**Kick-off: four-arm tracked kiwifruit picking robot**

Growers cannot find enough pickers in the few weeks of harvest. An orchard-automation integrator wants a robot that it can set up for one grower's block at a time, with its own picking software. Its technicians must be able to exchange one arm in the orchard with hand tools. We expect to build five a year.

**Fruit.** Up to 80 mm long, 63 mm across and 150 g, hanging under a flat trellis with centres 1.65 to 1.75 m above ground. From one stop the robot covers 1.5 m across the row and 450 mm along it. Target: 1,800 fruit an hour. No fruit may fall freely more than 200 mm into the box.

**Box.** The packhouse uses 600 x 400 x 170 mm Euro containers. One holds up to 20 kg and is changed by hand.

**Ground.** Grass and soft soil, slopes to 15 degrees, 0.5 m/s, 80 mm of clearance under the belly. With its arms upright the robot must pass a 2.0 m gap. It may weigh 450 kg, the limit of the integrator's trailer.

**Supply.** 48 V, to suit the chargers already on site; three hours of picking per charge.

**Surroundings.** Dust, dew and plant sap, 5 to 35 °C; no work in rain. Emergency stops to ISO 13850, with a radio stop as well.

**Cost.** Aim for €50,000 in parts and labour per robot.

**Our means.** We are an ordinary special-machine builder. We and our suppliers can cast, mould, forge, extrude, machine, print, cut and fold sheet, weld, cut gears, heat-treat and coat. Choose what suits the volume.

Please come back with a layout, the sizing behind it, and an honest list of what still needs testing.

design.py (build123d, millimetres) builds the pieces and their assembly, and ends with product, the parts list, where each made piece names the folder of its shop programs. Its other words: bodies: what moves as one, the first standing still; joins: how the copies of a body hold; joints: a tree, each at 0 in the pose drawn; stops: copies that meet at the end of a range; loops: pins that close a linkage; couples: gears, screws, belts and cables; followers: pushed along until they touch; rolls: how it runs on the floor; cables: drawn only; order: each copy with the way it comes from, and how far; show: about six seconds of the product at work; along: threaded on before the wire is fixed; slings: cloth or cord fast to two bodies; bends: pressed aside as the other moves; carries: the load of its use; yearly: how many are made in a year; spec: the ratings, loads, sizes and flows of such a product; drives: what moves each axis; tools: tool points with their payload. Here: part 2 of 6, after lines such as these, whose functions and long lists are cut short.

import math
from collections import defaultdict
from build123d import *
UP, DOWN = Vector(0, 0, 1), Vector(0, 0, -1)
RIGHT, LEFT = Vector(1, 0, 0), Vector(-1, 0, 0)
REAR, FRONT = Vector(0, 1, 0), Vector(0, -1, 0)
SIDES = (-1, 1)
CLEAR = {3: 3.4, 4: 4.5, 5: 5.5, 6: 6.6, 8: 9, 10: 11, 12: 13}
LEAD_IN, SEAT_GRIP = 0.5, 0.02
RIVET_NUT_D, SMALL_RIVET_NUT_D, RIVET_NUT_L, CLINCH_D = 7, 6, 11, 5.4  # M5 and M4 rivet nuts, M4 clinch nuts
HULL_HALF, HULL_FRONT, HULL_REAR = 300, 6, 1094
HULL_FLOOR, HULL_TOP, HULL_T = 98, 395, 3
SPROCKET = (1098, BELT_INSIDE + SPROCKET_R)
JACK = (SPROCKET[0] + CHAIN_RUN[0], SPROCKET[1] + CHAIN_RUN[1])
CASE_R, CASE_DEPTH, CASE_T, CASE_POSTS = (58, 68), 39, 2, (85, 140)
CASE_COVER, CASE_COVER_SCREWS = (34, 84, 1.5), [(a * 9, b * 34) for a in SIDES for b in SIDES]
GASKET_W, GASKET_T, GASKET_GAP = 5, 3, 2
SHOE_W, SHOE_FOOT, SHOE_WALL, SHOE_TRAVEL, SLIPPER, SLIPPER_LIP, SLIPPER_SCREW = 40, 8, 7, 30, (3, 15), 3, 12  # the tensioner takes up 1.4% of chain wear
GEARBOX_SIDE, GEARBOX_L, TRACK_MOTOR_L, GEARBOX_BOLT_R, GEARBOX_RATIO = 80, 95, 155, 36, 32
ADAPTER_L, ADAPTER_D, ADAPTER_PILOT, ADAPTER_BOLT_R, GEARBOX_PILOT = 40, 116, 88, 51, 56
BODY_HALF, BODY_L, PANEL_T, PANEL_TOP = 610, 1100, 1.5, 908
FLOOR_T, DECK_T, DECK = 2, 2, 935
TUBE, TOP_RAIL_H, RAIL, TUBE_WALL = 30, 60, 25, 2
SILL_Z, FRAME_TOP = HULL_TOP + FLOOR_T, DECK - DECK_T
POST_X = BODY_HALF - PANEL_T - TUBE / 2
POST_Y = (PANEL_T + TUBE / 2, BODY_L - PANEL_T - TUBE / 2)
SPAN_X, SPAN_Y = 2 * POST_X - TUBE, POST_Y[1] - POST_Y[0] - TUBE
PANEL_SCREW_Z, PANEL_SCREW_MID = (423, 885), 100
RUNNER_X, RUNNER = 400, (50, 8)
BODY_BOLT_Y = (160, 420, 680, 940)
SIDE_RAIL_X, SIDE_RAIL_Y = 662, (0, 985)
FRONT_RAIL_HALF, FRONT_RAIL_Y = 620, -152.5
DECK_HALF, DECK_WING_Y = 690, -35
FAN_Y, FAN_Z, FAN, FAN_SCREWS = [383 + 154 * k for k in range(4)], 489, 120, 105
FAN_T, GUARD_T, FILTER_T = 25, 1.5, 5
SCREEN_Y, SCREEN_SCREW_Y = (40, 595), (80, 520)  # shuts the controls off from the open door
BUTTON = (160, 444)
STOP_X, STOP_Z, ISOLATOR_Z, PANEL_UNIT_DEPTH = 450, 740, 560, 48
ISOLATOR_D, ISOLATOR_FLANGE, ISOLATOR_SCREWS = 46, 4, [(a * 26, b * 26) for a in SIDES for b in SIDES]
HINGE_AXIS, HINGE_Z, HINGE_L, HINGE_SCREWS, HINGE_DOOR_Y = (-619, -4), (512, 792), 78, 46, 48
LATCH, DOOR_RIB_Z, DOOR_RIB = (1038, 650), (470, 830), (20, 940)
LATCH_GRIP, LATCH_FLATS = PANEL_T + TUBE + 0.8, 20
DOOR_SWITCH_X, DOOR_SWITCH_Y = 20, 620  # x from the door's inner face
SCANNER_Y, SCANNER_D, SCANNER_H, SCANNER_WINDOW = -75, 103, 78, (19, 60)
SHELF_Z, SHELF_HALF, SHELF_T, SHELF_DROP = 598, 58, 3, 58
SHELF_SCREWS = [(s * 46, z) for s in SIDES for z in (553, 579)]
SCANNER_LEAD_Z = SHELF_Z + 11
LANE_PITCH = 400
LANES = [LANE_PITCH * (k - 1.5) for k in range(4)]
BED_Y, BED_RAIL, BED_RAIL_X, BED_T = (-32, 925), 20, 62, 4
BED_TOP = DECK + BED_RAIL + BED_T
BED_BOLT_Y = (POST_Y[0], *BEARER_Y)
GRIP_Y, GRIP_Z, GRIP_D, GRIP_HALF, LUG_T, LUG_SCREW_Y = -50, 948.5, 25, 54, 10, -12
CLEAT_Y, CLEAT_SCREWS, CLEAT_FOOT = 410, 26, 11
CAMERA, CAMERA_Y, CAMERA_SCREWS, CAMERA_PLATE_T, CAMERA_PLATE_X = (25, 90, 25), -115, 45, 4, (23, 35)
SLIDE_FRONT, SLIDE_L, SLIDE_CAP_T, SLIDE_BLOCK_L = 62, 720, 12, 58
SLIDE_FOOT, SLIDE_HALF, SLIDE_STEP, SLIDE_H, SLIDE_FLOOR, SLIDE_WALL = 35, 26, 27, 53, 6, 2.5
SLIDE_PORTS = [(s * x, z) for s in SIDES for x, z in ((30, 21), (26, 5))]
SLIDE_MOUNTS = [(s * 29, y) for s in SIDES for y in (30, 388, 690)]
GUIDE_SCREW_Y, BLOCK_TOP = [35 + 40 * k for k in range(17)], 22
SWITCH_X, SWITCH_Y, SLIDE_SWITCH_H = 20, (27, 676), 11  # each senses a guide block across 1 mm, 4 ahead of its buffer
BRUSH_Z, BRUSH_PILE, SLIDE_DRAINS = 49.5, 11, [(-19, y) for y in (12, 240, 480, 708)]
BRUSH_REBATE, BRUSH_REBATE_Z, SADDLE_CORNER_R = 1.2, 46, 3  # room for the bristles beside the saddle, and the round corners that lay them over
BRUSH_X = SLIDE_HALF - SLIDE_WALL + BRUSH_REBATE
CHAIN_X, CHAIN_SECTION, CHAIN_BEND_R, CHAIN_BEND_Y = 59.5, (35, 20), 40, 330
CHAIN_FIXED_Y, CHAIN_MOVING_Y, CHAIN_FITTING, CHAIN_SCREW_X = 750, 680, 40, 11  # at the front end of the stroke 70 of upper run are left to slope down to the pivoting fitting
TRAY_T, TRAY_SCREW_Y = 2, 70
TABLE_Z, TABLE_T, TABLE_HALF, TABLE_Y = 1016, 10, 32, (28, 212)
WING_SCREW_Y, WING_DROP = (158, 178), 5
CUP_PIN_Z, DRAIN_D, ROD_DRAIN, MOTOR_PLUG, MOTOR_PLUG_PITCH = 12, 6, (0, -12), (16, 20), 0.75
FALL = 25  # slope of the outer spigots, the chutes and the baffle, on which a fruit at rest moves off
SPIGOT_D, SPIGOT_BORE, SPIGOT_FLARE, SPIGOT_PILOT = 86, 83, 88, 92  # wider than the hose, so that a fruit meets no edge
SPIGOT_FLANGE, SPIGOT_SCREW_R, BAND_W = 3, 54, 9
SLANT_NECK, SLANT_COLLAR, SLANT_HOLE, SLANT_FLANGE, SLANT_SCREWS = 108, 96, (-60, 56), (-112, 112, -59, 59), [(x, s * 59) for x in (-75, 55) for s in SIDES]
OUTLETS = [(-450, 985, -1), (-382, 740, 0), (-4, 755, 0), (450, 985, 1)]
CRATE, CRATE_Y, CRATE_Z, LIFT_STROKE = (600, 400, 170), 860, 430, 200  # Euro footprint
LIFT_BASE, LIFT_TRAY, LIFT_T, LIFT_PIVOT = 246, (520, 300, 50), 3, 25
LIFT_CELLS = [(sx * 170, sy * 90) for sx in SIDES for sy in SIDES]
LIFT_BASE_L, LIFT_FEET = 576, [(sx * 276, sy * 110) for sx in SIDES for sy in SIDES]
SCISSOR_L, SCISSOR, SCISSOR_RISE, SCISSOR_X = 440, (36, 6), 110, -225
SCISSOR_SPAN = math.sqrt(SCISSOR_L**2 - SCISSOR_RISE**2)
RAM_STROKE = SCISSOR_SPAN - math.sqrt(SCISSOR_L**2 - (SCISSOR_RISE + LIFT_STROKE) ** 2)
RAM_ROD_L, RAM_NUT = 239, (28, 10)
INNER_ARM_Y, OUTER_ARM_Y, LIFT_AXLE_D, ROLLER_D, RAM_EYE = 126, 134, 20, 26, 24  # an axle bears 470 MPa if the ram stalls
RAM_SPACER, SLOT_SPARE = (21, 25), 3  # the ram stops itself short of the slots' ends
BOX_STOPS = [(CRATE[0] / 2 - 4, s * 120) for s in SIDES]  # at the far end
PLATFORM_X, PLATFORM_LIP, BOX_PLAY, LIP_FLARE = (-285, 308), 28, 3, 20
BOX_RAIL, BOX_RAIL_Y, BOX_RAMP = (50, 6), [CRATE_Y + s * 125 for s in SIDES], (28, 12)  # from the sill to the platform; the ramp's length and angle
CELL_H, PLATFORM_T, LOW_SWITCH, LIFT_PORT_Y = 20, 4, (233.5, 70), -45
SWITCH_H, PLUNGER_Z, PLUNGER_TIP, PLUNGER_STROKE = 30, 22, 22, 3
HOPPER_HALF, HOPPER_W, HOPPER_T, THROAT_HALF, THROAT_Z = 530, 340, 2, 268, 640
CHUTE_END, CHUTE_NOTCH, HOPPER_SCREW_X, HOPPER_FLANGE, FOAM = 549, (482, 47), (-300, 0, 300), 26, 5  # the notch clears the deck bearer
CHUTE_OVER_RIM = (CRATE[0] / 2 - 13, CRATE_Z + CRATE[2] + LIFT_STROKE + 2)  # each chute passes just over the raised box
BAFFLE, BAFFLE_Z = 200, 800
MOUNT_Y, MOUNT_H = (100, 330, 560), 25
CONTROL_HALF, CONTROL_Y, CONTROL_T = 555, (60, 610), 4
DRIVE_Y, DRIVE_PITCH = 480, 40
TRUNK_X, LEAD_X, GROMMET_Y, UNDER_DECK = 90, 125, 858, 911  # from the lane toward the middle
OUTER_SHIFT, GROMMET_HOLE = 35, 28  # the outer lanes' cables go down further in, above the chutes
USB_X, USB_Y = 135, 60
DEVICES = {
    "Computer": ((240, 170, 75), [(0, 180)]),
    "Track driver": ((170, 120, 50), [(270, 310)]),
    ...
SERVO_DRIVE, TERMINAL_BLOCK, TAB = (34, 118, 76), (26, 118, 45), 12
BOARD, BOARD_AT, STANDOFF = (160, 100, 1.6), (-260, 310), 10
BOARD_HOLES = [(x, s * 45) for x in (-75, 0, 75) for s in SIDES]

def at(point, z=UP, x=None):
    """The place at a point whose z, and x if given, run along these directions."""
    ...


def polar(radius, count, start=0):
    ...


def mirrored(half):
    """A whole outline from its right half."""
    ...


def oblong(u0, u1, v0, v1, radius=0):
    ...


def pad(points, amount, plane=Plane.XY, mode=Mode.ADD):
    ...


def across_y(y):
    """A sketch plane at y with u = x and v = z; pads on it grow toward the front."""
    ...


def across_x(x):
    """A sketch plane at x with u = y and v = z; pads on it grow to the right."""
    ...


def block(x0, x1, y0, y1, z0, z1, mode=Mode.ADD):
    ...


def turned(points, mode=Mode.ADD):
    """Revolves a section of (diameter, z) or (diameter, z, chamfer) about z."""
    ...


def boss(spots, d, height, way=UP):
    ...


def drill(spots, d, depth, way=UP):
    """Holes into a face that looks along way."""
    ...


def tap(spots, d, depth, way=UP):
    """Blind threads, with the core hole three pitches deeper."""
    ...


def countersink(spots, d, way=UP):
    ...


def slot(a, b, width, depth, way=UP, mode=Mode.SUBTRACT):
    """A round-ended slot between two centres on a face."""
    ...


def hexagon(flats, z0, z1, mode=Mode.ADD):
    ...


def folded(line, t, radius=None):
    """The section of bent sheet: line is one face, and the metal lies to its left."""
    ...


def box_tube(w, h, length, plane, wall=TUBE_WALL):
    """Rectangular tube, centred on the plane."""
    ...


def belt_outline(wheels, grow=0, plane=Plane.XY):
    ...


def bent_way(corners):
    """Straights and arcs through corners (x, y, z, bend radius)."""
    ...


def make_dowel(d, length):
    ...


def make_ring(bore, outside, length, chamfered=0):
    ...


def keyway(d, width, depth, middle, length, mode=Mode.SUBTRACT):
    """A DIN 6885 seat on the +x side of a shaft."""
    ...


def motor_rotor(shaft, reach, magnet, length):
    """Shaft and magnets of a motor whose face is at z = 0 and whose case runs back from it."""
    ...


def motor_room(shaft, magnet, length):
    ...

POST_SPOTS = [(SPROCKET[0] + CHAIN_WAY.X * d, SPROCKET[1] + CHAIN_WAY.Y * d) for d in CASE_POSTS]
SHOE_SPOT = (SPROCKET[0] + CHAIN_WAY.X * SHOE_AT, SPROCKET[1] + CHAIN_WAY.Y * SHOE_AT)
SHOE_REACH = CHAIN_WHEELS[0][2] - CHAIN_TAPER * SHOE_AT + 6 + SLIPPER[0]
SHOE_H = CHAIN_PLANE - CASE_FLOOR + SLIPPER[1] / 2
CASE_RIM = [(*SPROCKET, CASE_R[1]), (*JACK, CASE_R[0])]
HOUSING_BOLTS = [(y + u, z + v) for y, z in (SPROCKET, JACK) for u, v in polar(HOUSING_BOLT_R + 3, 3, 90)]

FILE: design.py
def make_case_cover():
    length, width, t = CASE_COVER
    with BuildPart() as cover:
        pad(oblong(-length / 2, length / 2, -width / 2, width / 2, 8), t)
        drill(CASE_COVER_SCREWS, CLEAR[4], t, DOWN)
    return cover.part


def make_case_back():
    """Shuts the chain case toward the track; u = y, v = z."""
    with BuildPart() as back:
        extrude(belt_outline(CASE_RIM, GASKET_W), CASE_T)
        drill([SPROCKET, JACK], 54, CASE_T, DOWN)
        drill([*HOUSING_BOLTS, *POST_SPOTS], CLEAR[6], CASE_T, DOWN)
        drill([SHOE_SPOT], CLEAR[10], CASE_T, DOWN)
    return back.part


def make_case_gasket():
    with BuildPart() as gasket:
        extrude(belt_outline(CASE_RIM, GASKET_W), GASKET_T)
        extrude(belt_outline(CASE_RIM, -0.5), GASKET_T, mode=Mode.SUBTRACT)
    return gasket.part


def make_case_post():
    length = GASKET_GAP + CASE_DEPTH
    with BuildPart() as post:
        turned([(0, 0), (14, 0, LEAD_IN), (14, length, LEAD_IN), (0, length)])
        tap([(0, 0, length)], 6, 12)
        tap([(0, 0, 0)], 6, 14, DOWN)
    return post.part


def make_chain_shoe():
    """Slides between the case posts and lifts the chain's lower strand; the origin is on its clamp bolt."""
    back = SHOE_REACH + SHOE_WALL
    with BuildPart() as shoe:
        block(-14, back, -SHOE_W / 2, SHOE_W / 2, 0, SHOE_FOOT)
        block(SHOE_REACH, back, -SHOE_W / 2, SHOE_W / 2, 0, SHOE_H)
        slot((0, 0), (SHOE_TRAVEL, 0), CLEAR[10], SHOE_FOOT, DOWN)
        tap([(SHOE_REACH + SHOE_WALL / 2, s * SLIPPER_SCREW, SHOE_H) for s in SIDES], 3, 9)
    return shoe.part


def make_chain_slipper():
    """Lines the shoe's wall, on whose face x = 0, and is screwed to its top by a lip."""
    (t, width), half = SLIPPER, SHOE_W / 2
    face = [(0, half), (-t, half - t), (-t, t - half), (0, -half)]
    with BuildPart() as slipper:
        pad(face, width, Plane.XY.offset(-width))
        pad([*face, (SHOE_WALL, -half), (SHOE_WALL, half)], SLIPPER_LIP)
        drill([(SHOE_WALL / 2, s * SLIPPER_SCREW) for s in SIDES], CLEAR[3], SLIPPER_LIP, DOWN)
    return slipper.part


def make_track_gearbox():
    """80 mm planetary gearbox; z = 0 on its adapter."""
    half = GEARBOX_SIDE / 2
    with BuildPart() as gearbox:
        turned([(0, 3), (GEARBOX_PILOT, 3, LEAD_IN), (GEARBOX_PILOT, 0), (GEARBOX_SIDE, 0), (GEARBOX_SIDE, -GEARBOX_L), (0, -GEARBOX_L)])
        for z in (-18, -GEARBOX_L):
            pad(oblong(-half - 1, half + 1, -half - 1, half + 1, 8), 18, Plane.XY.offset(z))
        turned([(0, 3), (25.06, 3), (25.06, -29.9), (62, -29.9), (62, -70.1), (20, -70.1), (20, 3 - GEARBOX_L), (70, 3 - GEARBOX_L), (70, -GEARBOX_L), (0, -GEARBOX_L)], Mode.SUBTRACT)
        drill(polar(GEARBOX_BOLT_R, 4, 45), 6, 16)
    return gearbox.part


def make_track_gearbox_output():
    with BuildPart() as output:
        turned([(0, 40), (20, 40, 1), (20, 8), (25, 8), (25, -30), (60, -30), (60, -70), (20, -70), (20, -58), (0, -58)])
        keyway(25, 6, 6, 24, 28, Mode.ADD)
    return output.part


def make_track_motor():
    """80 mm servo flange: spigot 70, shaft 19; brake and encoder in its tail."""
    half = GEARBOX_SIDE / 2
    with BuildPart() as motor:
        pad(oblong(-half, half, -half, half, 10), TRACK_MOTOR_L - 25, Plane.XY.offset(25 - TRACK_MOTOR_L))
        boss([(0, 0, -TRACK_MOTOR_L)], 70, TRACK_MOTOR_L + 3)
        block(half, half + 14, -14, 14, -125, -85)
        motor_room(19, 44, 100)
    return motor.part


def make_track_rotor():
    with BuildPart() as rotor:
        motor_rotor(19, 35, 44, 100)
    return rotor.part


# ---------------------------------------------------------------- body frame; each tube lies along its own x, but the posts

def plain_tube(side, length, height=None):
    height = height or side
    with BuildPart() as tube:
        box_tube(side, height, length, Plane.YZ)
        drill([(0, 0, -height / 2)], 4, TUBE_WALL, DOWN)  # vent for welding
    return tube.part


def make_long_tube():
    return plain_tube(TUBE, SPAN_X)


def make_side_sill():
    return plain_tube(TUBE, SPAN_Y)


def make_door_sill():
    with BuildPart() as sill:
        box_tube(TUBE, TUBE, SPAN_Y, Plane.YZ)
        drill([(DOOR_SWITCH_Y + s * 10 - BODY_L / 2, TUBE / 2 - DOOR_SWITCH_X, TUBE / 2) for s in SIDES], SMALL_RIVET_NUT_D, TUBE_WALL)
        drill([(y - BODY_L / 2, 0, TUBE / 2) for y in SCREEN_SCREW_Y], SMALL_RIVET_NUT_D, TUBE_WALL)
        drill([(y - BODY_L / 2, 0, TUBE / 2) for y in BOX_RAIL_Y], RIVET_NUT_D, TUBE_WALL)
    return sill.part


def make_stringer():
    return plain_tube(RAIL, PANEL_T - FRONT_RAIL_Y - RAIL / 2)


def make_outrigger():
    return plain_tube(RAIL, SIDE_RAIL_X - RAIL / 2 - POST_X - TUBE / 2)


def make_door_rib():
    return plain_tube(*DOOR_RIB)


HINGE_SCREW_Z = [z + s * HINGE_SCREWS / 2 for z in HINGE_Z for s in SIDES]
BED_BOLT_X = [x + s * BED_RAIL_X for x in LANES for s in SIDES]
INNER_BOLT_X = BED_BOLT_X[1:-1]
DECK_BOLTS = [*[(x, y) for x in BED_BOLT_X for y in BED_BOLT_Y], *[(x, POST_Y[1]) for x in INNER_BOLT_X]]


def corner_post(end_screws, side_screws):
    with BuildPart() as post:
        box_tube(TUBE, TUBE, FRAME_TOP - SILL_Z, Plane.XY.offset((FRAME_TOP - SILL_Z) / 2))
        drill([(0, -TUBE / 2, z - SILL_Z) for z in end_screws], RIVET_NUT_D, TUBE_WALL, FRONT)
        if side_screws:
            drill([(-TUBE / 2, 0, z - SILL_Z) for z in side_screws], RIVET_NUT_D, TUBE_WALL, LEFT)
    return post.part


def make_post():
    return corner_post(PANEL_SCREW_Z, PANEL_SCREW_Z)


def make_hinge_post():
    return corner_post([*PANEL_SCREW_Z, *HINGE_SCREW_Z], [])


def make_long_top_rail():
    with BuildPart() as rail:
        box_tube(TUBE, TOP_RAIL_H, SPAN_X, Plane.YZ)
        drill([(s * PANEL_SCREW_MID, -TUBE / 2, PANEL_SCREW_Z[1] - FRAME_TOP + TOP_RAIL_H / 2) for s in SIDES], RIVET_NUT_D, TUBE_WALL, FRONT)
        drill([(x, 0, TOP_RAIL_H / 2) for x in INNER_BOLT_X], RIVET_NUT_D, TUBE_WALL)
    return rail.part


def make_side_top_rail():
    """The holes take the screen's nuts on the door side, and vent the tube for welding."""
    with BuildPart() as rail:
        box_tube(TUBE, TOP_RAIL_H, SPAN_Y, Plane.YZ)
        drill([(BODY_L / 2 - y, 0, -TOP_RAIL_H / 2) for y in SCREEN_SCREW_Y], SMALL_RIVET_NUT_D, TUBE_WALL, DOWN)
    return rail.part


def make_deck_bearer():
    with BuildPart() as bearer:
        box_tube(TUBE, TUBE, SPAN_X, Plane.YZ)
        drill([(x, 0, TUBE / 2) for x in INNER_BOLT_X], RIVET_NUT_D, TUBE_WALL)
    return bearer.part


def make_side_rail():
    middle = sum(SIDE_RAIL_Y) / 2
    with BuildPart() as rail:
        box_tube(RAIL, RAIL, SIDE_RAIL_Y[1] - SIDE_RAIL_Y[0], Plane.YZ)
        drill([(y - middle, 0, RAIL / 2) for y in BED_BOLT_Y], RIVET_NUT_D, TUBE_WALL)
    return rail.part


def make_camera_rail():
    return plain_tube(RAIL, 2 * FRONT_RAIL_HALF)


def make_tube_plug():
    inside = RAIL / 2 - TUBE_WALL
    with BuildPart() as plug:
        pad(oblong(-RAIL / 2, RAIL / 2, -RAIL / 2, RAIL / 2, TUBE_WALL), 3)
        block(-inside, inside, -inside, inside, -12, 0)
        block(2 - inside, inside - 2, 2 - inside, inside - 2, -12, 0, Mode.SUBTRACT)
    return plug.part


def make_runner():
    width, t = RUNNER
    with BuildPart() as runner:
        block(-SPAN_Y / 2, SPAN_Y / 2, -width / 2, width / 2, 0, t)
        drill([(y - BODY_L / 2, 0, t) for y in BODY_BOLT_Y], CLEAR[10], t)
        drill([(y - BODY_L / 2, 0, t) for y in MOUNT_Y], 6, t)
        drill([(y - BODY_L / 2, 0, t) for y in BOX_RAIL_Y], 5, t)
    return runner.part


# ---------------------------------------------------------------- skin

def make_floor():
    with BuildPart() as floor:
        pad(oblong(PANEL_T - BODY_HALF, BODY_HALF - PANEL_T, PANEL_T, BODY_L - PANEL_T, 2), FLOOR_T)
        pad(oblong(6 - HULL_HALF, HULL_HALF - 6, 40, BODY_L - 40, 15), FLOOR_T, mode=Mode.SUBTRACT)
        drill([(s * RUNNER_X, y) for s in SIDES for y in BODY_BOLT_Y], CLEAR[10], FLOOR_T, DOWN)
    return floor.part


END_SCREWS = [*[(s * POST_X, z) for s in SIDES for z in PANEL_SCREW_Z], *[(s * PANEL_SCREW_MID, PANEL_SCREW_Z[1]) for s in SIDES]]
SIDE_SCREWS = [(y, z) for y in POST_Y for z in PANEL_SCREW_Z]
FAN_CORNERS = [(a * FAN_SCREWS / 2, b * FAN_SCREWS / 2) for a in SIDES for b in SIDES]


def make_front_panel():
    with BuildPart() as panel:
        pad(oblong(-BODY_HALF, BODY_HALF, HULL_TOP, PANEL_TOP, 2), PANEL_T)
        drill([*END_SCREWS, *SHELF_SCREWS, *[(-POST_X, z) for z in HINGE_SCREW_Z]], CLEAR[5], PANEL_T, DOWN)
        drill([(0, SCANNER_LEAD_Z)], 12, PANEL_T, DOWN)
        drill([(s * STOP_X, STOP_Z) for s in SIDES], 22.3, PANEL_T, DOWN)
    return panel.part


def make_rear_panel():
    with BuildPart() as panel:
        pad(oblong(-BODY_HALF, BODY_HALF, HULL_TOP, PANEL_TOP, 2), PANEL_T)
        drill([*END_SCREWS, *[(STOP_X + u, ISOLATOR_Z + v) for u, v in ISOLATOR_SCREWS]], CLEAR[5], PANEL_T, DOWN)
        drill([(STOP_X, ISOLATOR_Z)], ISOLATOR_D + 1, PANEL_T, DOWN)
        drill([(-STOP_X, STOP_Z), (STOP_X, STOP_Z), (-STOP_X, ISOLATOR_Z)], 22.3, PANEL_T, DOWN)  # IEC 60947-5-1 panel holes
        with BuildSketch():  # outlet for the cooling air
            with Locations((0, ISOLATOR_Z)):
                with GridLocations(130, 16, 4, 8):
                    SlotOverall(115, 7)
        extrude(amount=PANEL_T, mode=Mode.SUBTRACT)
    return panel.part


def make_side_panel():
    with BuildSketch() as grille:
        for outer, inner in ((57, 46), (42, 31)):
            Circle(outer)
            Circle(inner, mode=Mode.SUBTRACT)
        for angle in (45, -45):
            Rectangle(FAN, 5, rotation=angle, mode=Mode.SUBTRACT)
    with BuildPart() as panel:
        pad(oblong(PANEL_T, BODY_L - PANEL_T, HULL_TOP, PANEL_TOP, 2), PANEL_T)
        drill(SIDE_SCREWS, CLEAR[5], PANEL_T, DOWN)
        drill([(y + u, FAN_Z + v) for y in FAN_Y for u, v in FAN_CORNERS], CLEAR[4], PANEL_T, DOWN)
        drill([BUTTON], 22.3, PANEL_T, DOWN)
        with BuildSketch():
            with Locations(*[(y, FAN_Z) for y in FAN_Y]):
                add(grille.sketch)
        extrude(amount=PANEL_T, mode=Mode.SUBTRACT)
    return panel.part


def make_door():
    with BuildPart() as door:
        pad(oblong(4, BODY_L - 4, HULL_TOP, PANEL_TOP - 2, 2), PANEL_T)
        drill([(HINGE_DOOR_Y, z) for z in HINGE_SCREW_Z], CLEAR[5], PANEL_T, DOWN)
        with BuildSketch():  # the quarter-turn latch's standard hole, 22.5 with two flats
            with Locations(LATCH):
                Circle(22.5 / 2)
                Rectangle(LATCH_FLATS + 0.3, 24, mode=Mode.INTERSECT)
        extrude(amount=PANEL_T, mode=Mode.SUBTRACT)
    return door.part


def make_hinge_leaf():
    """The corner hinge's leaf on the front panel, with its pin; the origin is on the pin."""
    x, y = HINGE_AXIS
    with BuildPart() as leaf:
        boss([(0, 0, -HINGE_L / 2)], 12, HINGE_L)
        block(0, 34, -y - 2, -y, -HINGE_L / 2, HINGE_L / 2)
        block(-7, 9, -7, 7, -15.1, 15.1, Mode.SUBTRACT)
        boss([(0, 0, -HINGE_L / 2)], 6, HINGE_L)
        drill([(-POST_X - x, -y, s * HINGE_SCREWS / 2) for s in SIDES], CLEAR[5], 2, REAR)
    return leaf.part


def make_hinge_door_leaf():
    x, y = HINGE_AXIS
    face = -BODY_HALF - x
    with BuildPart() as leaf:
        boss([(0, 0, -15)], 12, 30)
        pad([(0, 0), (face, 12), (face, 16), (face - 2, 16), (-2, 3)], 30, Plane.XY.offset(-15))
        block(face - 2, face, 12, HINGE_DOOR_Y - y + 10, -HINGE_L / 2, HINGE_L / 2)
        drill([(0, 0, 15)], 6.1, 30)
        drill([(face, HINGE_DOOR_Y - y, s * HINGE_SCREWS / 2) for s in SIDES], CLEAR[5], 2, RIGHT)
    return leaf.part


def panel_unit(head, depth):
    """A unit for a 22 mm panel hole: its head outside (z above 0), its M22 x 1.5 barrel inside."""
    turned([(0, -depth), (19, -depth), (19, -14), (22, -14), (22, 0), *head])


def make_power_button():
    with BuildPart() as button:
        panel_unit([(28, 0), (28, 6, 1.5), (19, 6), (19, 11, 1), (0, 11)], 36)
    return button.part


def make_stop_button():
    with BuildPart() as button:
        panel_unit([(30, 0), (30, 12), (20, 12), (20, 18), (40, 18), (40, 30, 5), (0, 30)], PANEL_UNIT_DEPTH)
    return button.part


def make_isolator():
    with BuildPart() as isolator:
        turned([(0, -PANEL_UNIT_DEPTH), (ISOLATOR_D, -PANEL_UNIT_DEPTH, 2), (ISOLATOR_D, 0), (56, 0), (56, 18, 3), (0, 18)])
        pad(oblong(-34, 34, -34, 34, 7), ISOLATOR_FLANGE)
        drill(ISOLATOR_SCREWS, CLEAR[5], ISOLATOR_FLANGE, DOWN)
        pad(oblong(-25, 25, -6, 6, 4), 16, Plane.XY.offset(18))
    return isolator.part


def make_charge_socket():
    with BuildPart() as socket:
        panel_unit([(32, 0), (32, 4), (28, 4), (28, 16, 1), (0, 16)], 30)
    return socket.part


def make_panel_nut():
    with BuildPart() as nut:
        hexagon(27, 0, 5)
        drill([(0, 0, 0)], 22, 5, DOWN)
    return nut.part


def make_latch_body():
    with BuildPart() as latch:
        panel_unit([(28, 0), (28, 5, 1), (0, 5)], 31)
        drill([(0, 0, 5)], 10.1, 36)
        for s in SIDES:
            block(s * LATCH_FLATS / 2, s * 12, -11, 11, -14, 0, Mode.SUBTRACT)
    return latch.part


def make_latch_spindle():
    with BuildPart() as spindle:
        turned([(0, 8), (20, 8), (20, 5.1), (10, 5.1), (10, -31.1), (16, -31.1), (16, -LATCH_GRIP), (0, -LATCH_GRIP)])
        pad(oblong(-20, 20, -4, 4, 3), 16, Plane.XY.offset(8))
        block(-4, 4, -4, 4, -LATCH_GRIP - 3.8, -LATCH_GRIP)
        drill([(0, 0, -LATCH_GRIP - 3.8)], 5, 13, DOWN)
    return spindle.part


def make_latch_cam():
    with BuildPart() as cam:
        pad(oblong(-10, 40, -10, 10, 8), 4)
        block(-4.1, 4.1, -4.1, 4.1, 0, 4, Mode.SUBTRACT)
    return cam.part


def make_fan():
    """120 mm fan, holes 105 square; z = 0 on its guard."""
    with BuildPart() as fan:
        pad(oblong(-FAN / 2, FAN / 2, -FAN / 2, FAN / 2, 6), FAN_T)
        drill([(0, 0)], FAN - 4, FAN_T, DOWN)
        drill(FAN_CORNERS, 4.4, FAN_T, DOWN)
        boss([(0, 0, 3)], 44, FAN_T - 3)
        block(-FAN / 2, FAN / 2, -3, 3, FAN_T - 3, FAN_T)
        block(-3, 3, -FAN / 2, FAN / 2, FAN_T - 3, FAN_T)
        with Locations((0, 0, 12)):
            with PolarLocations(36, 7):
                Box(38, 20, 1.5, rotation=(40, 0, 0))
    return fan.part


def make_fan_guard():
    with BuildPart() as guard:  # its round wires are flat here
        with BuildSketch():
            for radius in range(58, 20, -6):
                Circle(radius)
                Circle(radius - GUARD_T, mode=Mode.SUBTRACT)
            for angle in (45, -45):
                Rectangle(FAN_SCREWS * math.sqrt(2), 2 * GUARD_T, rotation=angle)
            with Locations(*FAN_CORNERS):
                Circle(4.5)
                Circle(CLEAR[4] / 2, mode=Mode.SUBTRACT)
        extrude(amount=GUARD_T)
    return guard.part


def make_fan_filter():
    with BuildPart() as cassette:  # its frame is drawn without the fleece
        pad(oblong(-FAN / 2, FAN / 2, -FAN / 2, FAN / 2, 6), FILTER_T)
        drill([(0, 0)], FAN - 4, FILTER_T, DOWN)
        drill(FAN_CORNERS, CLEAR[4], FILTER_T, DOWN)
        for u in (-20, 20):
            block(-FAN / 2, FAN / 2, u - 1, u + 1, FILTER_T - 2, FILTER_T)
            block(u - 1, u + 1, -FAN / 2, FAN / 2, FILTER_T - 2, FILTER_T)
    return cassette.part


SLANT = Vector(math.cos(math.radians(FALL)), 0, math.sin(math.radians(FALL)))
HOSE_AXES = [Vector(lean * SLANT.X, 0, SLANT.Z) if lean else UP for _, _, lean in OUTLETS]
HOSE_FEET = [Vector(x, y, DECK) + axis * (SLANT_NECK if lean else SPIGOT_FLANGE) for (x, y, lean), axis in zip(OUTLETS, HOSE_AXES)]
INWARD = [1 if x < 0 else -1 for x in LANES]
DROP_X = [[x + i * (u + OUTER_SHIFT * (abs(x) > LANE_PITCH)) for u in (TRUNK_X, LEAD_X)] for x, i in zip(LANES, INWARD)]
DECK_GROMMETS = [(x, GROMMET_Y) for lane in DROP_X for x in lane]
CAMERA_GROMMETS = [(x + i * USB_X, USB_Y) for x, i in zip(LANES, INWARD)]
HOPPER_SCREWS = [(x, CRATE_Y + s * (HOPPER_W / 2 + HOPPER_FLANGE - 12)) for x in HOPPER_SCREW_X for s in SIDES]
CLEAT_X = BED_RAIL_X + BED_RAIL / 2
SPIGOT_SCREWS = [(x + (lean or 1) * u, y + v) for x, y, lean in OUTLETS for u, v in (SLANT_SCREWS if lean else polar(SPIGOT_SCREW_R, 2, 45))]
SHARED_SCREWS = [(x, y) for x, y in SPIGOT_SCREWS if y > CRATE_Y + HOPPER_W / 2]  # these go on into the hopper's flange
DECK_NUTS = [*[p for p in SPIGOT_SCREWS if p not in SHARED_SCREWS], *[(x + i * u, CAMERA_Y) for x, i in zip(LANES, INWARD) for u in CAMERA_PLATE_X], *[(x + CLEAT_X + CLEAT_FOOT, CLEAT_Y) for x in LANES]]
HIGH_SWITCH = Vector(150, CRATE_Y - HOPPER_W / 2, CRATE_Z + CRATE[2] + LIFT_STROKE + 20)


def make_deck():
    front = FRONT_RAIL_Y - RAIL / 2
    with BuildPart() as deck:
        pad(mirrored([(FRONT_RAIL_HALF, front, 2), (FRONT_RAIL_HALF, DECK_WING_Y, 2), (DECK_HALF, DECK_WING_Y, 4), (DECK_HALF, SIDE_RAIL_Y[1], 4), (BODY_HALF, SIDE_RAIL_Y[1], 2), (BODY_HALF, BODY_L, 2)]), DECK_T)
        for x, y, lean in OUTLETS:
            if lean:
                slot(*[(x + lean * u, y) for u in SLANT_HOLE], SPIGOT_BORE + 1, DECK_T, DOWN)
            else:
                drill([(x, y)], SPIGOT_PILOT + 0.6, DECK_T, DOWN)
        drill(DECK_GROMMETS, GROMMET_HOLE, DECK_T, DOWN)
        drill(CAMERA_GROMMETS, 24, DECK_T, DOWN)
        drill(DECK_BOLTS, CLEAR[5], DECK_T, DOWN)
        drill([*HOPPER_SCREWS, *SHARED_SCREWS], CLEAR[4], DECK_T, DOWN)
        drill(DECK_NUTS, CLINCH_D, DECK_T, DOWN)
    return deck.part


def make_scanner_shelf():
    """y = 0 on the front panel, z = 0 under the scanner."""
    reach = SCANNER_Y - SHELF_HALF
    with BuildPart() as shelf:
        pad(folded([(0, -SHELF_DROP), (0, 0), (reach, 0)], SHELF_T), 2 * SHELF_HALF, across_x(-SHELF_HALF))
        fillet(shelf.edges().filter_by(Axis.Z).group_by(Axis.Y)[0], 45)
        drill([(0, SCANNER_Y, 0)], CLEAR[6], SHELF_T)
        drill([(x, 0, z - SHELF_Z) for x, z in SHELF_SCREWS], CLEAR[5], SHELF_T, REAR)
    return shelf.part


def make_shelf_gusset():
    with BuildPart() as gusset:
        pad([(5, 0), (58, 0), (58, 5), (5, 52), (0, 52), (0, 5)], SHELF_T)
    return gusset.part


def make_scanner():
    low, high = SCANNER_WINDOW
    with BuildPart() as scanner:
        turned([(0, 0), (SCANNER_D, 0, 1), (SCANNER_D, low), (SCANNER_D - 7, low), (SCANNER_D - 7, high), (SCANNER_D, high), (SCANNER_D, SCANNER_H), (0, SCANNER_H)])
        fillet(scanner.edges().group_by(Axis.Z)[-1], 5)
        boss([(0, SCANNER_D / 2 - 3, SCANNER_LEAD_Z - SHELF_Z)], 11, 9, REAR)
        drill([(0, 0, 0)], 6, 12, DOWN)
    return scanner.part


def make_scanner_window():
    return make_ring(SCANNER_D - 7, SCANNER_D - 1, SCANNER_WINDOW[1] - SCANNER_WINDOW[0])


# ---------------------------------------------------------------- box, lift and gathering sleeve

def lift_tray(length):
    """A channel with a hole and a slot in each wall; z = 0 on its back."""
    _, width, height = LIFT_TRAY
    pad(folded([(-width / 2, height), (-width / 2, 0), (width / 2, 0), (width / 2, height)], LIFT_T), length, across_x(-length / 2))
    drill([(SCISSOR_X, width / 2, LIFT_PIVOT)], ROLLER_D + 0.3, width, REAR)
    slot((SCISSOR_X + SCISSOR_SPAN - RAM_STROKE - SLOT_SPARE, width / 2, LIFT_PIVOT), (SCISSOR_X + SCISSOR_SPAN + SLOT_SPARE, width / 2, LIFT_PIVOT), ROLLER_D + 0.3, width, REAR)


def make_lift_base():
    with BuildPart() as base:
        lift_tray(LIFT_BASE_L)
        drill(LIFT_FEET, CLEAR[5] + 0.5, LIFT_T, DOWN)
        drill([(LOW_SWITCH[0], LOW_SWITCH[1] + s * 10) for s in SIDES], CLEAR[4], LIFT_T, DOWN)
        drill([(0, LIFT_PORT_Y)], 24, LIFT_T, DOWN)
    return base.part


def make_lift_top():
    with BuildPart() as top:
        lift_tray(LIFT_TRAY[0])
        drill(LIFT_CELLS, CLEAR[6], LIFT_T, DOWN)
        drill([(0, 0)], 12.5, LIFT_T, DOWN)
    return top.part


def make_scissor_arm():
    width, t = SCISSOR
    with BuildPart() as arm:
        slot((-SCISSOR_L / 2, 0, 0), (SCISSOR_L / 2, 0, 0), width, t, DOWN, Mode.ADD)
        drill([(k * SCISSOR_L / 2, 0) for k in (-1, 0, 1)], LIFT_AXLE_D + 2, t, DOWN)
    return arm.part


def scissor_tie(half):
    with BuildPart() as tie:
        turned([(16, -half), (20, -half), (20, half), (16, half)])
        drill([(10, 0, 0)], 3, 4, RIGHT)
    return tie.part


def make_inner_tie():
    return scissor_tie(INNER_ARM_Y)


def make_outer_tie():
    return scissor_tie(OUTER_ARM_Y)


def make_scissor_bush():
    outside = LIFT_AXLE_D + 2 + 2 * SEAT_GRIP
    with BuildPart() as bush:
        turned([(LIFT_AXLE_D + 0.06, -0.95), (LIFT_AXLE_D + 8, -0.95), (LIFT_AXLE_D + 8, 0), (outside, 0), (outside, SCISSOR[1], 0.3), (LIFT_AXLE_D + 0.06, SCISSOR[1])])
    return bush.part


AXLE_HALF = LIFT_TRAY[1] / 2 + 2.5


def make_lift_axle():
    with BuildPart() as axle:
        turned([(0, -AXLE_HALF), (LIFT_AXLE_D, -AXLE_HALF, 1), (LIFT_AXLE_D, AXLE_HALF, 1), (0, AXLE_HALF)])
        for s in SIDES:
            tap([(0, 0, s * AXLE_HALF)], 10, 24, UP * s)
    return axle.part


def lift_roller(arm_y):
    """Runs in the tray's wall, and fills the room up to the arm; z = 0 at the axle's end."""
    length = AXLE_HALF - arm_y - SCISSOR[1] - 0.1
    with BuildPart() as roller:
        turned([(LIFT_AXLE_D + 0.1, 0), (ROLLER_D + 6, 0), (ROLLER_D + 6, 2), (ROLLER_D, 2), (ROLLER_D, length, LEAD_IN), (LIFT_AXLE_D + 0.1, length, LEAD_IN)])
    return roller.part


def make_long_roller():
    return lift_roller(INNER_ARM_Y + 1)


def make_short_roller():
    return lift_roller(OUTER_ARM_Y)


def make_ram_spacer():
    return make_ring(*RAM_SPACER, INNER_ARM_Y - RAM_EYE / 2 - 0.3)


def make_long_ram_spacer():
    return make_ring(*RAM_SPACER, OUTER_ARM_Y - RAM_EYE / 2 - 1.3)


def make_ram_case():
    """Along z from its tail eye, whose pin lies along x."""
    with BuildPart() as case:
        boss([(-RAM_EYE / 2, 0, 0)], LIFT_AXLE_D + 14, RAM_EYE, RIGHT)
        block(-RAM_EYE / 2, RAM_EYE / 2, -12, 12, 0, 24)
        pad(oblong(-20, 62, -20, 20, 19), 40, Plane.XY.offset(22))
        boss([(0, 0, 62)], 36, 222)
        boss([(42, 0, 62)], 38, 85)
        drill([(0, 0, 284)], 22.1, 100)
        drill([(0, 0, SCISSOR_SPAN - RAM_ROD_L + RAM_NUT[1])], RAM_NUT[0] + 0.2, RAM_NUT[1] + round(RAM_STROKE, 1))
        drill([(RAM_EYE / 2, 0, 0)], LIFT_AXLE_D + 0.06, RAM_EYE, RIGHT)
    return case.part


def make_ram_rod():
    with BuildPart() as rod:
        boss([(-RAM_EYE / 2, 0, 0)], LIFT_AXLE_D + 14, RAM_EYE, RIGHT)
        boss([(0, 0, 0)], 22, RAM_ROD_L, DOWN)
        boss([(0, 0, -RAM_ROD_L)], *RAM_NUT)
        drill([(RAM_EYE / 2, 0, 0)], LIFT_AXLE_D + 0.06, RAM_EYE, RIGHT)
    return rod.part


def make_load_cell():
    with BuildPart() as cell:
        turned([(0, 0), (36, 0), (36, CELL_H - 4, 1), (16, CELL_H - 4), (16, CELL_H), (0, CELL_H)])
        drill([(0, 0, 0)], 6, 9, DOWN)
        drill([(0, 0, CELL_H)], 4, 9)
    return cell.part


def make_platform():
    """Its lips flare toward the door."""
    (near, far), inside = PLATFORM_X, CRATE[1] / 2 + BOX_PLAY
    half, ear = inside + PLATFORM_T, [(near - 30, inside + 22 * math.tan(math.radians(LIP_FLARE))), (near - 8, inside), (near, inside)]
    with BuildPart() as platform:
        pad(folded([(-half, PLATFORM_LIP), (-half, 0), (half, 0), (half, PLATFORM_LIP)], PLATFORM_T), far - near, across_x(near))
        for s in SIDES:
            pad([(x, s * y, radius) for x, y, radius in folded(ear, PLATFORM_T)], PLATFORM_LIP - 3 * PLATFORM_T, Plane.XY.offset(3 * PLATFORM_T))
        drill(BOX_STOPS, CLEAR[5], PLATFORM_T, DOWN)
        drill(LIFT_CELLS, CLEAR[4], PLATFORM_T, DOWN)
        countersink([(x, y, PLATFORM_T) for x, y in LIFT_CELLS], 9)
        drill([(0, 0)], 24, PLATFORM_T, DOWN)
    return platform.part


def make_box_rail():
    """The box slides in on two of these and down their ramps onto the platform, 3 lower, where the ramps keep it; z = 0 on the door sill."""
    (width, t), (ramp, angle), tip = BOX_RAIL, BOX_RAMP, PLATFORM_X[0] - 4
    with BuildPart() as rail:
        pad(folded([(-POST_X - 13, 0), (tip - ramp, 0), (tip, -ramp * math.tan(math.radians(angle)))], t), width, across_y(width / 2))
        drill([(-x, 0) for x in (POST_X, RUNNER_X)], CLEAR[5], t, DOWN)
        countersink([(-x, 0, t) for x in (POST_X, RUNNER_X)], 11.2)
    return rail.part


def make_proximity_switch():
    with BuildPart() as switch:
        turned([(0, -22), (8, -22), (8, -14), (12, -14), (12, CELL_H + 2), (0, CELL_H + 2)])
        hexagon(17, 0, 4)
    return switch.part


def make_limit_switch():
    """z = 0 on its mounting face; the plunger points along -x."""
    with BuildPart() as switch:
        pad(oblong(-12, 18, -15, 15, 2), SWITCH_H)
        drill([(-12, 0, PLUNGER_Z)], 8.1, 12 + PLUNGER_STROKE, LEFT)
        drill([(0, s * 10) for s in SIDES], CLEAR[4], SWITCH_H, DOWN)
        drill([(0, s * 10, SWITCH_H) for s in SIDES], 8, SWITCH_H - 4)
    return switch.part


def make_switch_plunger():
    return make_dowel(8, PLUNGER_TIP)


def make_crate():
    length, width, height = CRATE
    with BuildPart() as crate:
        pad(oblong(10 - length / 2, length / 2 - 10, 10 - width / 2, width / 2 - 10, 12), height)
        chamfer(crate.edges().group_by(Axis.Z)[0], 2)
        for z in (8, height - 14):
            pad(oblong(-length / 2, length / 2, -width / 2, width / 2, 15), 14, Plane.XY.offset(z))
        pad(oblong(13 - length / 2, length / 2 - 13, 13 - width / 2, width / 2 - 13, 9), height, Plane.XY.offset(3), Mode.SUBTRACT)
        slot((length / 2, -45, height - 40), (length / 2, 45, height - 40), 28, length, RIGHT)
    return crate.part


def under_chute(x):
    return CHUTE_OVER_RIM[1] + (x - CHUTE_OVER_RIM[0]) * math.tan(math.radians(FALL))


def make_hopper_wall():
    """Front or rear wall of sleeve and chutes; y = 0 on its outer face, the flange toward +y."""
    half = [(THROAT_HALF + 3, THROAT_Z, 3), *[(x, under_chute(x) - 0.5, 3) for x in (THROAT_HALF + 3, HOPPER_HALF)], (HOPPER_HALF, DECK)]
    with BuildPart() as wall:
        pad(folded([(HOPPER_FLANGE, FRAME_TOP), (-HOPPER_T, FRAME_TOP), (-HOPPER_T, THROAT_Z)], HOPPER_T), 2 * HOPPER_HALF, across_x(-HOPPER_HALF))
        pad(mirrored(half), 2 * HOPPER_FLANGE, across_y(HOPPER_FLANGE), Mode.INTERSECT)
        drill([(x, HOPPER_FLANGE - 12, FRAME_TOP) for x in (*HOPPER_SCREW_X, *[x for x, _ in SHARED_SCREWS])], CLINCH_D, HOPPER_T)
        drill([(x, 0, UNDER_DECK) for x, _ in DECK_GROMMETS], GROMMET_HOLE, HOPPER_T, REAR)
        drill([(s * 10 - HIGH_SWITCH.X, 0, HIGH_SWITCH.Z) for s in SIDES], CLINCH_D, HOPPER_T, REAR)
    return wall.part


CHUTE_LINE = [(THROAT_HALF, THROAT_Z), *[(x, under_chute(x)) for x in (THROAT_HALF, CHUTE_END)]]
HOPPER_INSIDE = HOPPER_W - 2 * HOPPER_T
CHUTE_FACE = Plane((THROAT_HALF, 0, under_chute(THROAT_HALF)), x_dir=SLANT, z_dir=SLANT.cross(REAR))

CHUTE_L, NOTCH_START = ((x - THROAT_HALF) / SLANT.X for x in (CHUTE_END, CHUTE_NOTCH[0]))
NOTCH_OUTLINE = oblong(NOTCH_START, 2 * CHUTE_L, -CHUTE_NOTCH[1], CHUTE_NOTCH[1], 3)


def make_chute():
    with BuildPart() as chute:
        pad(folded(CHUTE_LINE, HOPPER_T), HOPPER_INSIDE, across_y(HOPPER_INSIDE / 2))
        pad(NOTCH_OUTLINE, 3 * HOPPER_T, CHUTE_FACE.offset(-HOPPER_T), Mode.SUBTRACT)
    return chute.part


def flat_sheet(length, width, t):
    with BuildPart() as sheet:
        pad(oblong(-length / 2, length / 2, -width / 2, width / 2, 2), t)
    return sheet.part


def make_baffle():
    return flat_sheet(BAFFLE, HOPPER_INSIDE, HOPPER_T)


def make_baffle_pad():
    return flat_sheet(BAFFLE, HOPPER_INSIDE - 10, FOAM)


def make_chute_pad():
    with BuildPart() as lining:
        pad(oblong(2, CHUTE_L, 5 - HOPPER_INSIDE / 2, HOPPER_INSIDE / 2 - 5, 2), FOAM)
        pad(NOTCH_OUTLINE, FOAM, mode=Mode.SUBTRACT)
    return lining.part


# ---------------------------------------------------------------- controls

TERMINAL_SPOTS = [(x + i * TRUNK_X, DRIVE_Y) for x, i in zip(LANES, INWARD)]
# for each lane: the drives of slide, swing and rod
DRIVE_SPOTS = [[(x + i * u, DRIVE_Y) for u in ((LEAD_X, LEAD_X + DRIVE_PITCH, LEAD_X + 2 * DRIVE_PITCH) if abs(x) > LANE_PITCH else (LEAD_X, TRUNK_X - DRIVE_PITCH, TRUNK_X - 2 * DRIVE_PITCH))] for x, i in zip(LANES, INWARD)]
DEVICES["Servo drive"] = (SERVO_DRIVE, [spot for lane in DRIVE_SPOTS for spot in lane])
DEVICES["Terminal block"] = (TERMINAL_BLOCK, TERMINAL_SPOTS)
DEVICE_SCREWS = [(x, y + s * (size[1] + TAB) / 2) for size, spots in DEVICES.values() for x, y in spots for s in SIDES]
MOUNT_SPOTS = [(s * RUNNER_X, y) for s in SIDES for y in MOUNT_Y]
BOARD_SPOTS = [(BOARD_AT[0] + u, BOARD_AT[1] + v) for u, v in BOARD_HOLES]


def make_control_tray():
    front, rear = CONTROL_Y
    with BuildPart() as tray:
        pad(folded([(front, 25), (front, 0), (rear, 0), (rear, 25)], CONTROL_T), 2 * CONTROL_HALF, across_x(-CONTROL_HALF))
        drill(MOUNT_SPOTS, CLEAR[6], CONTROL_T, DOWN)
        drill(DEVICE_SCREWS, 4, CONTROL_T, DOWN)
        drill(BOARD_SPOTS, 3, CONTROL_T, DOWN)
    return tray.part


SCREEN_Z = (SILL_Z + TUBE, FRAME_TOP - TOP_RAIL_H)


def make_control_screen():
    """A channel between the door sill and the rail above it; x = 0 in their middle."""
    (low, high), back = SCREEN_Z, TUBE / 2
    with BuildPart() as screen:
        pad(folded([(-10, low), (back, low), (back, high), (-10, high)], PANEL_T), SCREEN_Y[1] - SCREEN_Y[0], across_y(SCREEN_Y[1]))
        drill([(0, y, high) for y in SCREEN_SCREW_Y], CLEAR[4] + 0.5, high - low)
    return screen.part


def make_rubber_mount():
    with BuildPart() as mount:
        turned([(0, -7), (6, -7), (6, 0), (25, 0), (25, 3), (21, MOUNT_H / 2), (25, MOUNT_H - 3), (25, MOUNT_H), (0, MOUNT_H)])
        drill([(0, 0, MOUNT_H)], 6, 10)
    return mount.part


SOCKET_H = 8


def make_device(name, fins=0):
    """A cased unit on two screw tabs, with its two rows of keyed sockets on top."""
    w, d, h = DEVICES[name][0]
    with BuildPart() as device:
        block(-w / 2, w / 2, -d / 2, d / 2, 0, h)
        block(-w / 2, w / 2, -d / 2 - TAB, d / 2 + TAB, 0, 2)
        for k in range(fins):
            x = (k + 0.5) * w / fins - w / 2
            block(x - 3, x + 3, 25 - d / 2, d / 2 - 25, h - 15, h, Mode.SUBTRACT)
        for s in SIDES:
            block(3 - w / 2, w / 2 - 3, s * (d / 2 - 22), s * (d / 2 - 2), h, h + SOCKET_H)
        drill([(0, s * (d + TAB) / 2) for s in SIDES], CLEAR[4], 2, DOWN)
    return device.part


def make_io_board():
    length, width, t = BOARD
    with BuildPart() as board:
        block(-length / 2, length / 2, -width / 2, width / 2, 0, t)
        drill(BOARD_HOLES, 3.2, t, DOWN)
    return board.part


def make_standoff():
    with BuildPart() as standoff:
        hexagon(5.5, 0, STANDOFF)
        boss([(0, 0, 0)], 3, 5, DOWN)
        drill([(0, 0, STANDOFF)], 3, 7)
    return standoff.part


# ---------------------------------------------------------------- beds; x = 0 in the middle of the lane

def make_bed_rail():
    """Its outer wall looks along +x."""
    with BuildPart() as rail:
        box_tube(BED_RAIL, BED_RAIL, BED_Y[1] - BED_Y[0], across_y(sum(BED_Y) / 2))
        drill([(0, y, BED_RAIL / 2) for y in BED_BOLT_Y], CLEAR[5], BED_RAIL)
        drill([(-BED_RAIL / 2, LUG_SCREW_Y, 0)], CLEAR[4], TUBE_WALL, LEFT)
        drill([(BED_RAIL / 2, CLEAT_Y + s * CLEAT_SCREWS / 2, 0) for s in SIDES], RIVET_NUT_D, TUBE_WALL, RIGHT)
    return rail.part


def make_bed_plate():
    with BuildPart() as plate:
        pad(oblong(-CLEAT_X, CLEAT_X, *BED_Y, 2), BED_T)
        drill([*[(s * BED_RAIL_X, y) for s in SIDES for y in BED_BOLT_Y], *[(x, SLIDE_FRONT + y) for x, y in SLIDE_MOUNTS]], CLEAR[5], BED_T, DOWN)
        countersink([(s * BED_RAIL_X, y, BED_T) for s in SIDES for y in BED_BOLT_Y], 11.2)
        drill([(x, SLIDE_FRONT + y) for x, y in SLIDE_DRAINS], DRAIN_D + 2, BED_T, DOWN)
        drill([(s * (CHAIN_X - CHAIN_SCREW_X), y) for s in SIDES for y in (TRAY_SCREW_Y, CHAIN_FIXED_Y)], 4, BED_T, DOWN)
    return plate.part


def make_grip_lug():
    """Its eye is at the origin, and its tang runs along +x into the bed rail."""
    middle, half = DECK + BED_RAIL / 2 - GRIP_Z, BED_RAIL / 2 - TUBE_WALL - 0.2
    with BuildPart() as lug:
        boss([(0, 0, 0)], GRIP_D + 1, LUG_T)
        pad(oblong(0, LUG_SCREW_Y - GRIP_Y + 18, middle - half, middle + half, 2), LUG_T)
        drill([(0, 0)], CLEAR[6], LUG_T, DOWN)
        drill([(LUG_SCREW_Y - GRIP_Y, middle)], 4, LUG_T, DOWN)
    return lug.part


def make_grip():
    with BuildPart() as grip:
        turned([(0, -GRIP_HALF), (GRIP_D, -GRIP_HALF, LEAD_IN), (GRIP_D, GRIP_HALF, LEAD_IN), (0, GRIP_HALF)])
        for s in SIDES:
            tap([(0, 0, s * GRIP_HALF)], 6, 14, UP * s)
    return grip.part


def make_knob():
    with BuildPart() as knob:
        turned([(0, -20), (6, -20), (6, 0), (26, 0, 1.5), (26, 15, 3), (12, 15), (12, 13), (0, 13)])
    return knob.part


def make_bed_cleat():
    with BuildPart() as cleat:
        pad(folded([(0, 18), (0, 0), (CLEAT_FOOT + 5, 0)], 1.5), 40, across_y(20))
        drill([(0, s * CLEAT_SCREWS / 2, BED_RAIL / 2) for s in SIDES], CLEAR[5], 1.5, LEFT)
        drill([(CLEAT_FOOT, 0)], CLEAR[4], 1.5, DOWN)
    return cleat.part


def make_camera_plate():
    ear = CAMERA_PLATE_X[1] + 7
    with BuildPart() as plate:
        pad([(-12, -35, 3), (12, -35, 3), (12, -9, 3), (ear, -9, 3), (ear, 9, 3), (12, 9, 3), (12, 35, 3), (-12, 35, 3)], CAMERA_PLATE_T)
        drill([(x, 0) for x in CAMERA_PLATE_X], CLEAR[4], CAMERA_PLATE_T, DOWN)
        drill([(0, s * CAMERA_SCREWS / 2) for s in SIDES], CLEAR[3], CAMERA_PLATE_T, DOWN)
        countersink([(0, s * CAMERA_SCREWS / 2) for s in SIDES], 6.75, DOWN)
    return plate.part


def make_camera():
    """Depth camera 90 x 25 x 25 lying on its back, which has two M3 holes 45 apart."""
    w, length, h = CAMERA
    with BuildPart() as camera:
        pad(oblong(-w / 2, w / 2, -length / 2, length / 2, 10), h)
        fillet(camera.edges().group_by(Axis.Z)[-1], 1.5)
        drill([(0, y, h) for y in (-32, -17, 4, 33)], 9, 1)
        drill([(0, s * CAMERA_SCREWS / 2) for s in SIDES], 3, 6, DOWN)
        drill([(w / 2, 0, h / 2)], 6.35, 7, RIGHT)  # its 1/4-20 socket, unused
        block(-6, 6, -length / 2 - 6, 2 - length / 2, 3, 10)
    return camera.part


def make_chain_tray():
    """x = 0 under the energy chain; the slide lies toward -x."""
    with BuildPart() as tray:
        pad(oblong(-21, 22, TRAY_SCREW_Y - 12, CHAIN_FIXED_Y + CHAIN_FITTING / 2, 3), TRAY_T)
        drill([(-CHAIN_SCREW_X, y) for y in (TRAY_SCREW_Y, CHAIN_FIXED_Y)], CLEAR[4], TRAY_T, DOWN)
    return tray.part


CHAIN_LOW = BED_TOP + TRAY_T + CHAIN_SECTION[1] / 2
CHAIN_HIGH = TABLE_Z - WING_DROP + CHAIN_SECTION[1] / 2


def make_energy_chain():
    """Bought with its three cords in it, and their sockets in each end fitting."""
    (w, h), top, nose = CHAIN_SECTION, CHAIN_LOW + 2 * CHAIN_BEND_R + 4, CHAIN_BEND_Y - CHAIN_BEND_R
    way = Wire(bent_way([(0, CHAIN_FIXED_Y - CHAIN_FITTING / 2, CHAIN_LOW), (0, nose, CHAIN_LOW, CHAIN_BEND_R), (0, nose, top, CHAIN_BEND_R), (0, nose + 80, top, 150),
                         (0, CHAIN_MOVING_Y - 32, CHAIN_HIGH, 100), (0, CHAIN_MOVING_Y - CHAIN_FITTING / 2, CHAIN_HIGH)]))
    count = round(way.length / 30)
    pins = [way.position_at(k / count) for k in range(count + 1)]
    with BuildPart() as chain:
        for a, b in zip(pins, pins[1:]):
            with Locations(at((a + b) / 2, (b - a).normalized(), RIGHT)):
                Box(w, h, 22)
        boss([p + LEFT * (w / 2 - 1.5) for p in pins], h - 3, w - 3, RIGHT)
        for y, z in ((CHAIN_FIXED_Y, CHAIN_LOW), (CHAIN_MOVING_Y, CHAIN_HIGH)):
            block(-w / 2, w / 2, y + 4 - CHAIN_FITTING / 2, y + CHAIN_FITTING / 2, z - h / 2, z + h / 2)
            drill([(s * CHAIN_SCREW_X, y, z + h / 2) for s in SIDES], CLEAR[4], h)
            drill([(s * CHAIN_SCREW_X, y, z + h / 2) for s in SIDES], 8.5, h - 4)
    return chain.part


# ---------------------------------------------------------------- slides; z = 0 on the bed

def slide_section(height):
    return mirrored([(SLIDE_FOOT, 0, 1), (SLIDE_FOOT, SLIDE_STEP, 2), (SLIDE_HALF, SLIDE_STEP, 4.5), (SLIDE_HALF, height, 3)])


def make_slide_body():
    inside = SLIDE_HALF - SLIDE_WALL
    rebate = [(BRUSH_X, SLIDE_H, 0.5), (BRUSH_X, BRUSH_REBATE_Z, 0.5), (inside, BRUSH_REBATE_Z, 0.5)]
    with BuildPart() as body:
        pad(mirrored([(SLIDE_FOOT, 0, 1), (SLIDE_FOOT, SLIDE_STEP, 2), (SLIDE_HALF, SLIDE_STEP, 4.5), (SLIDE_HALF, SLIDE_H, 0.5), *rebate, (inside, SLIDE_FLOOR, 0.5)]), SLIDE_L, across_y(SLIDE_L))
        tap([(x, 0, z) for x, z in SLIDE_PORTS], 4, 14, FRONT)
        tap([(x, SLIDE_L, z) for x, z in SLIDE_PORTS], 4, 14, REAR)
        tap(SLIDE_MOUNTS, 5, 10, DOWN)
        drill([(0, y) for y in GUIDE_SCREW_Y], 3, SLIDE_FLOOR, DOWN)
        drill([(SWITCH_X, y) for y in SWITCH_Y], 3, SLIDE_FLOOR, DOWN)
        drill(SLIDE_DRAINS, DRAIN_D, SLIDE_FLOOR, DOWN)
    return body.part
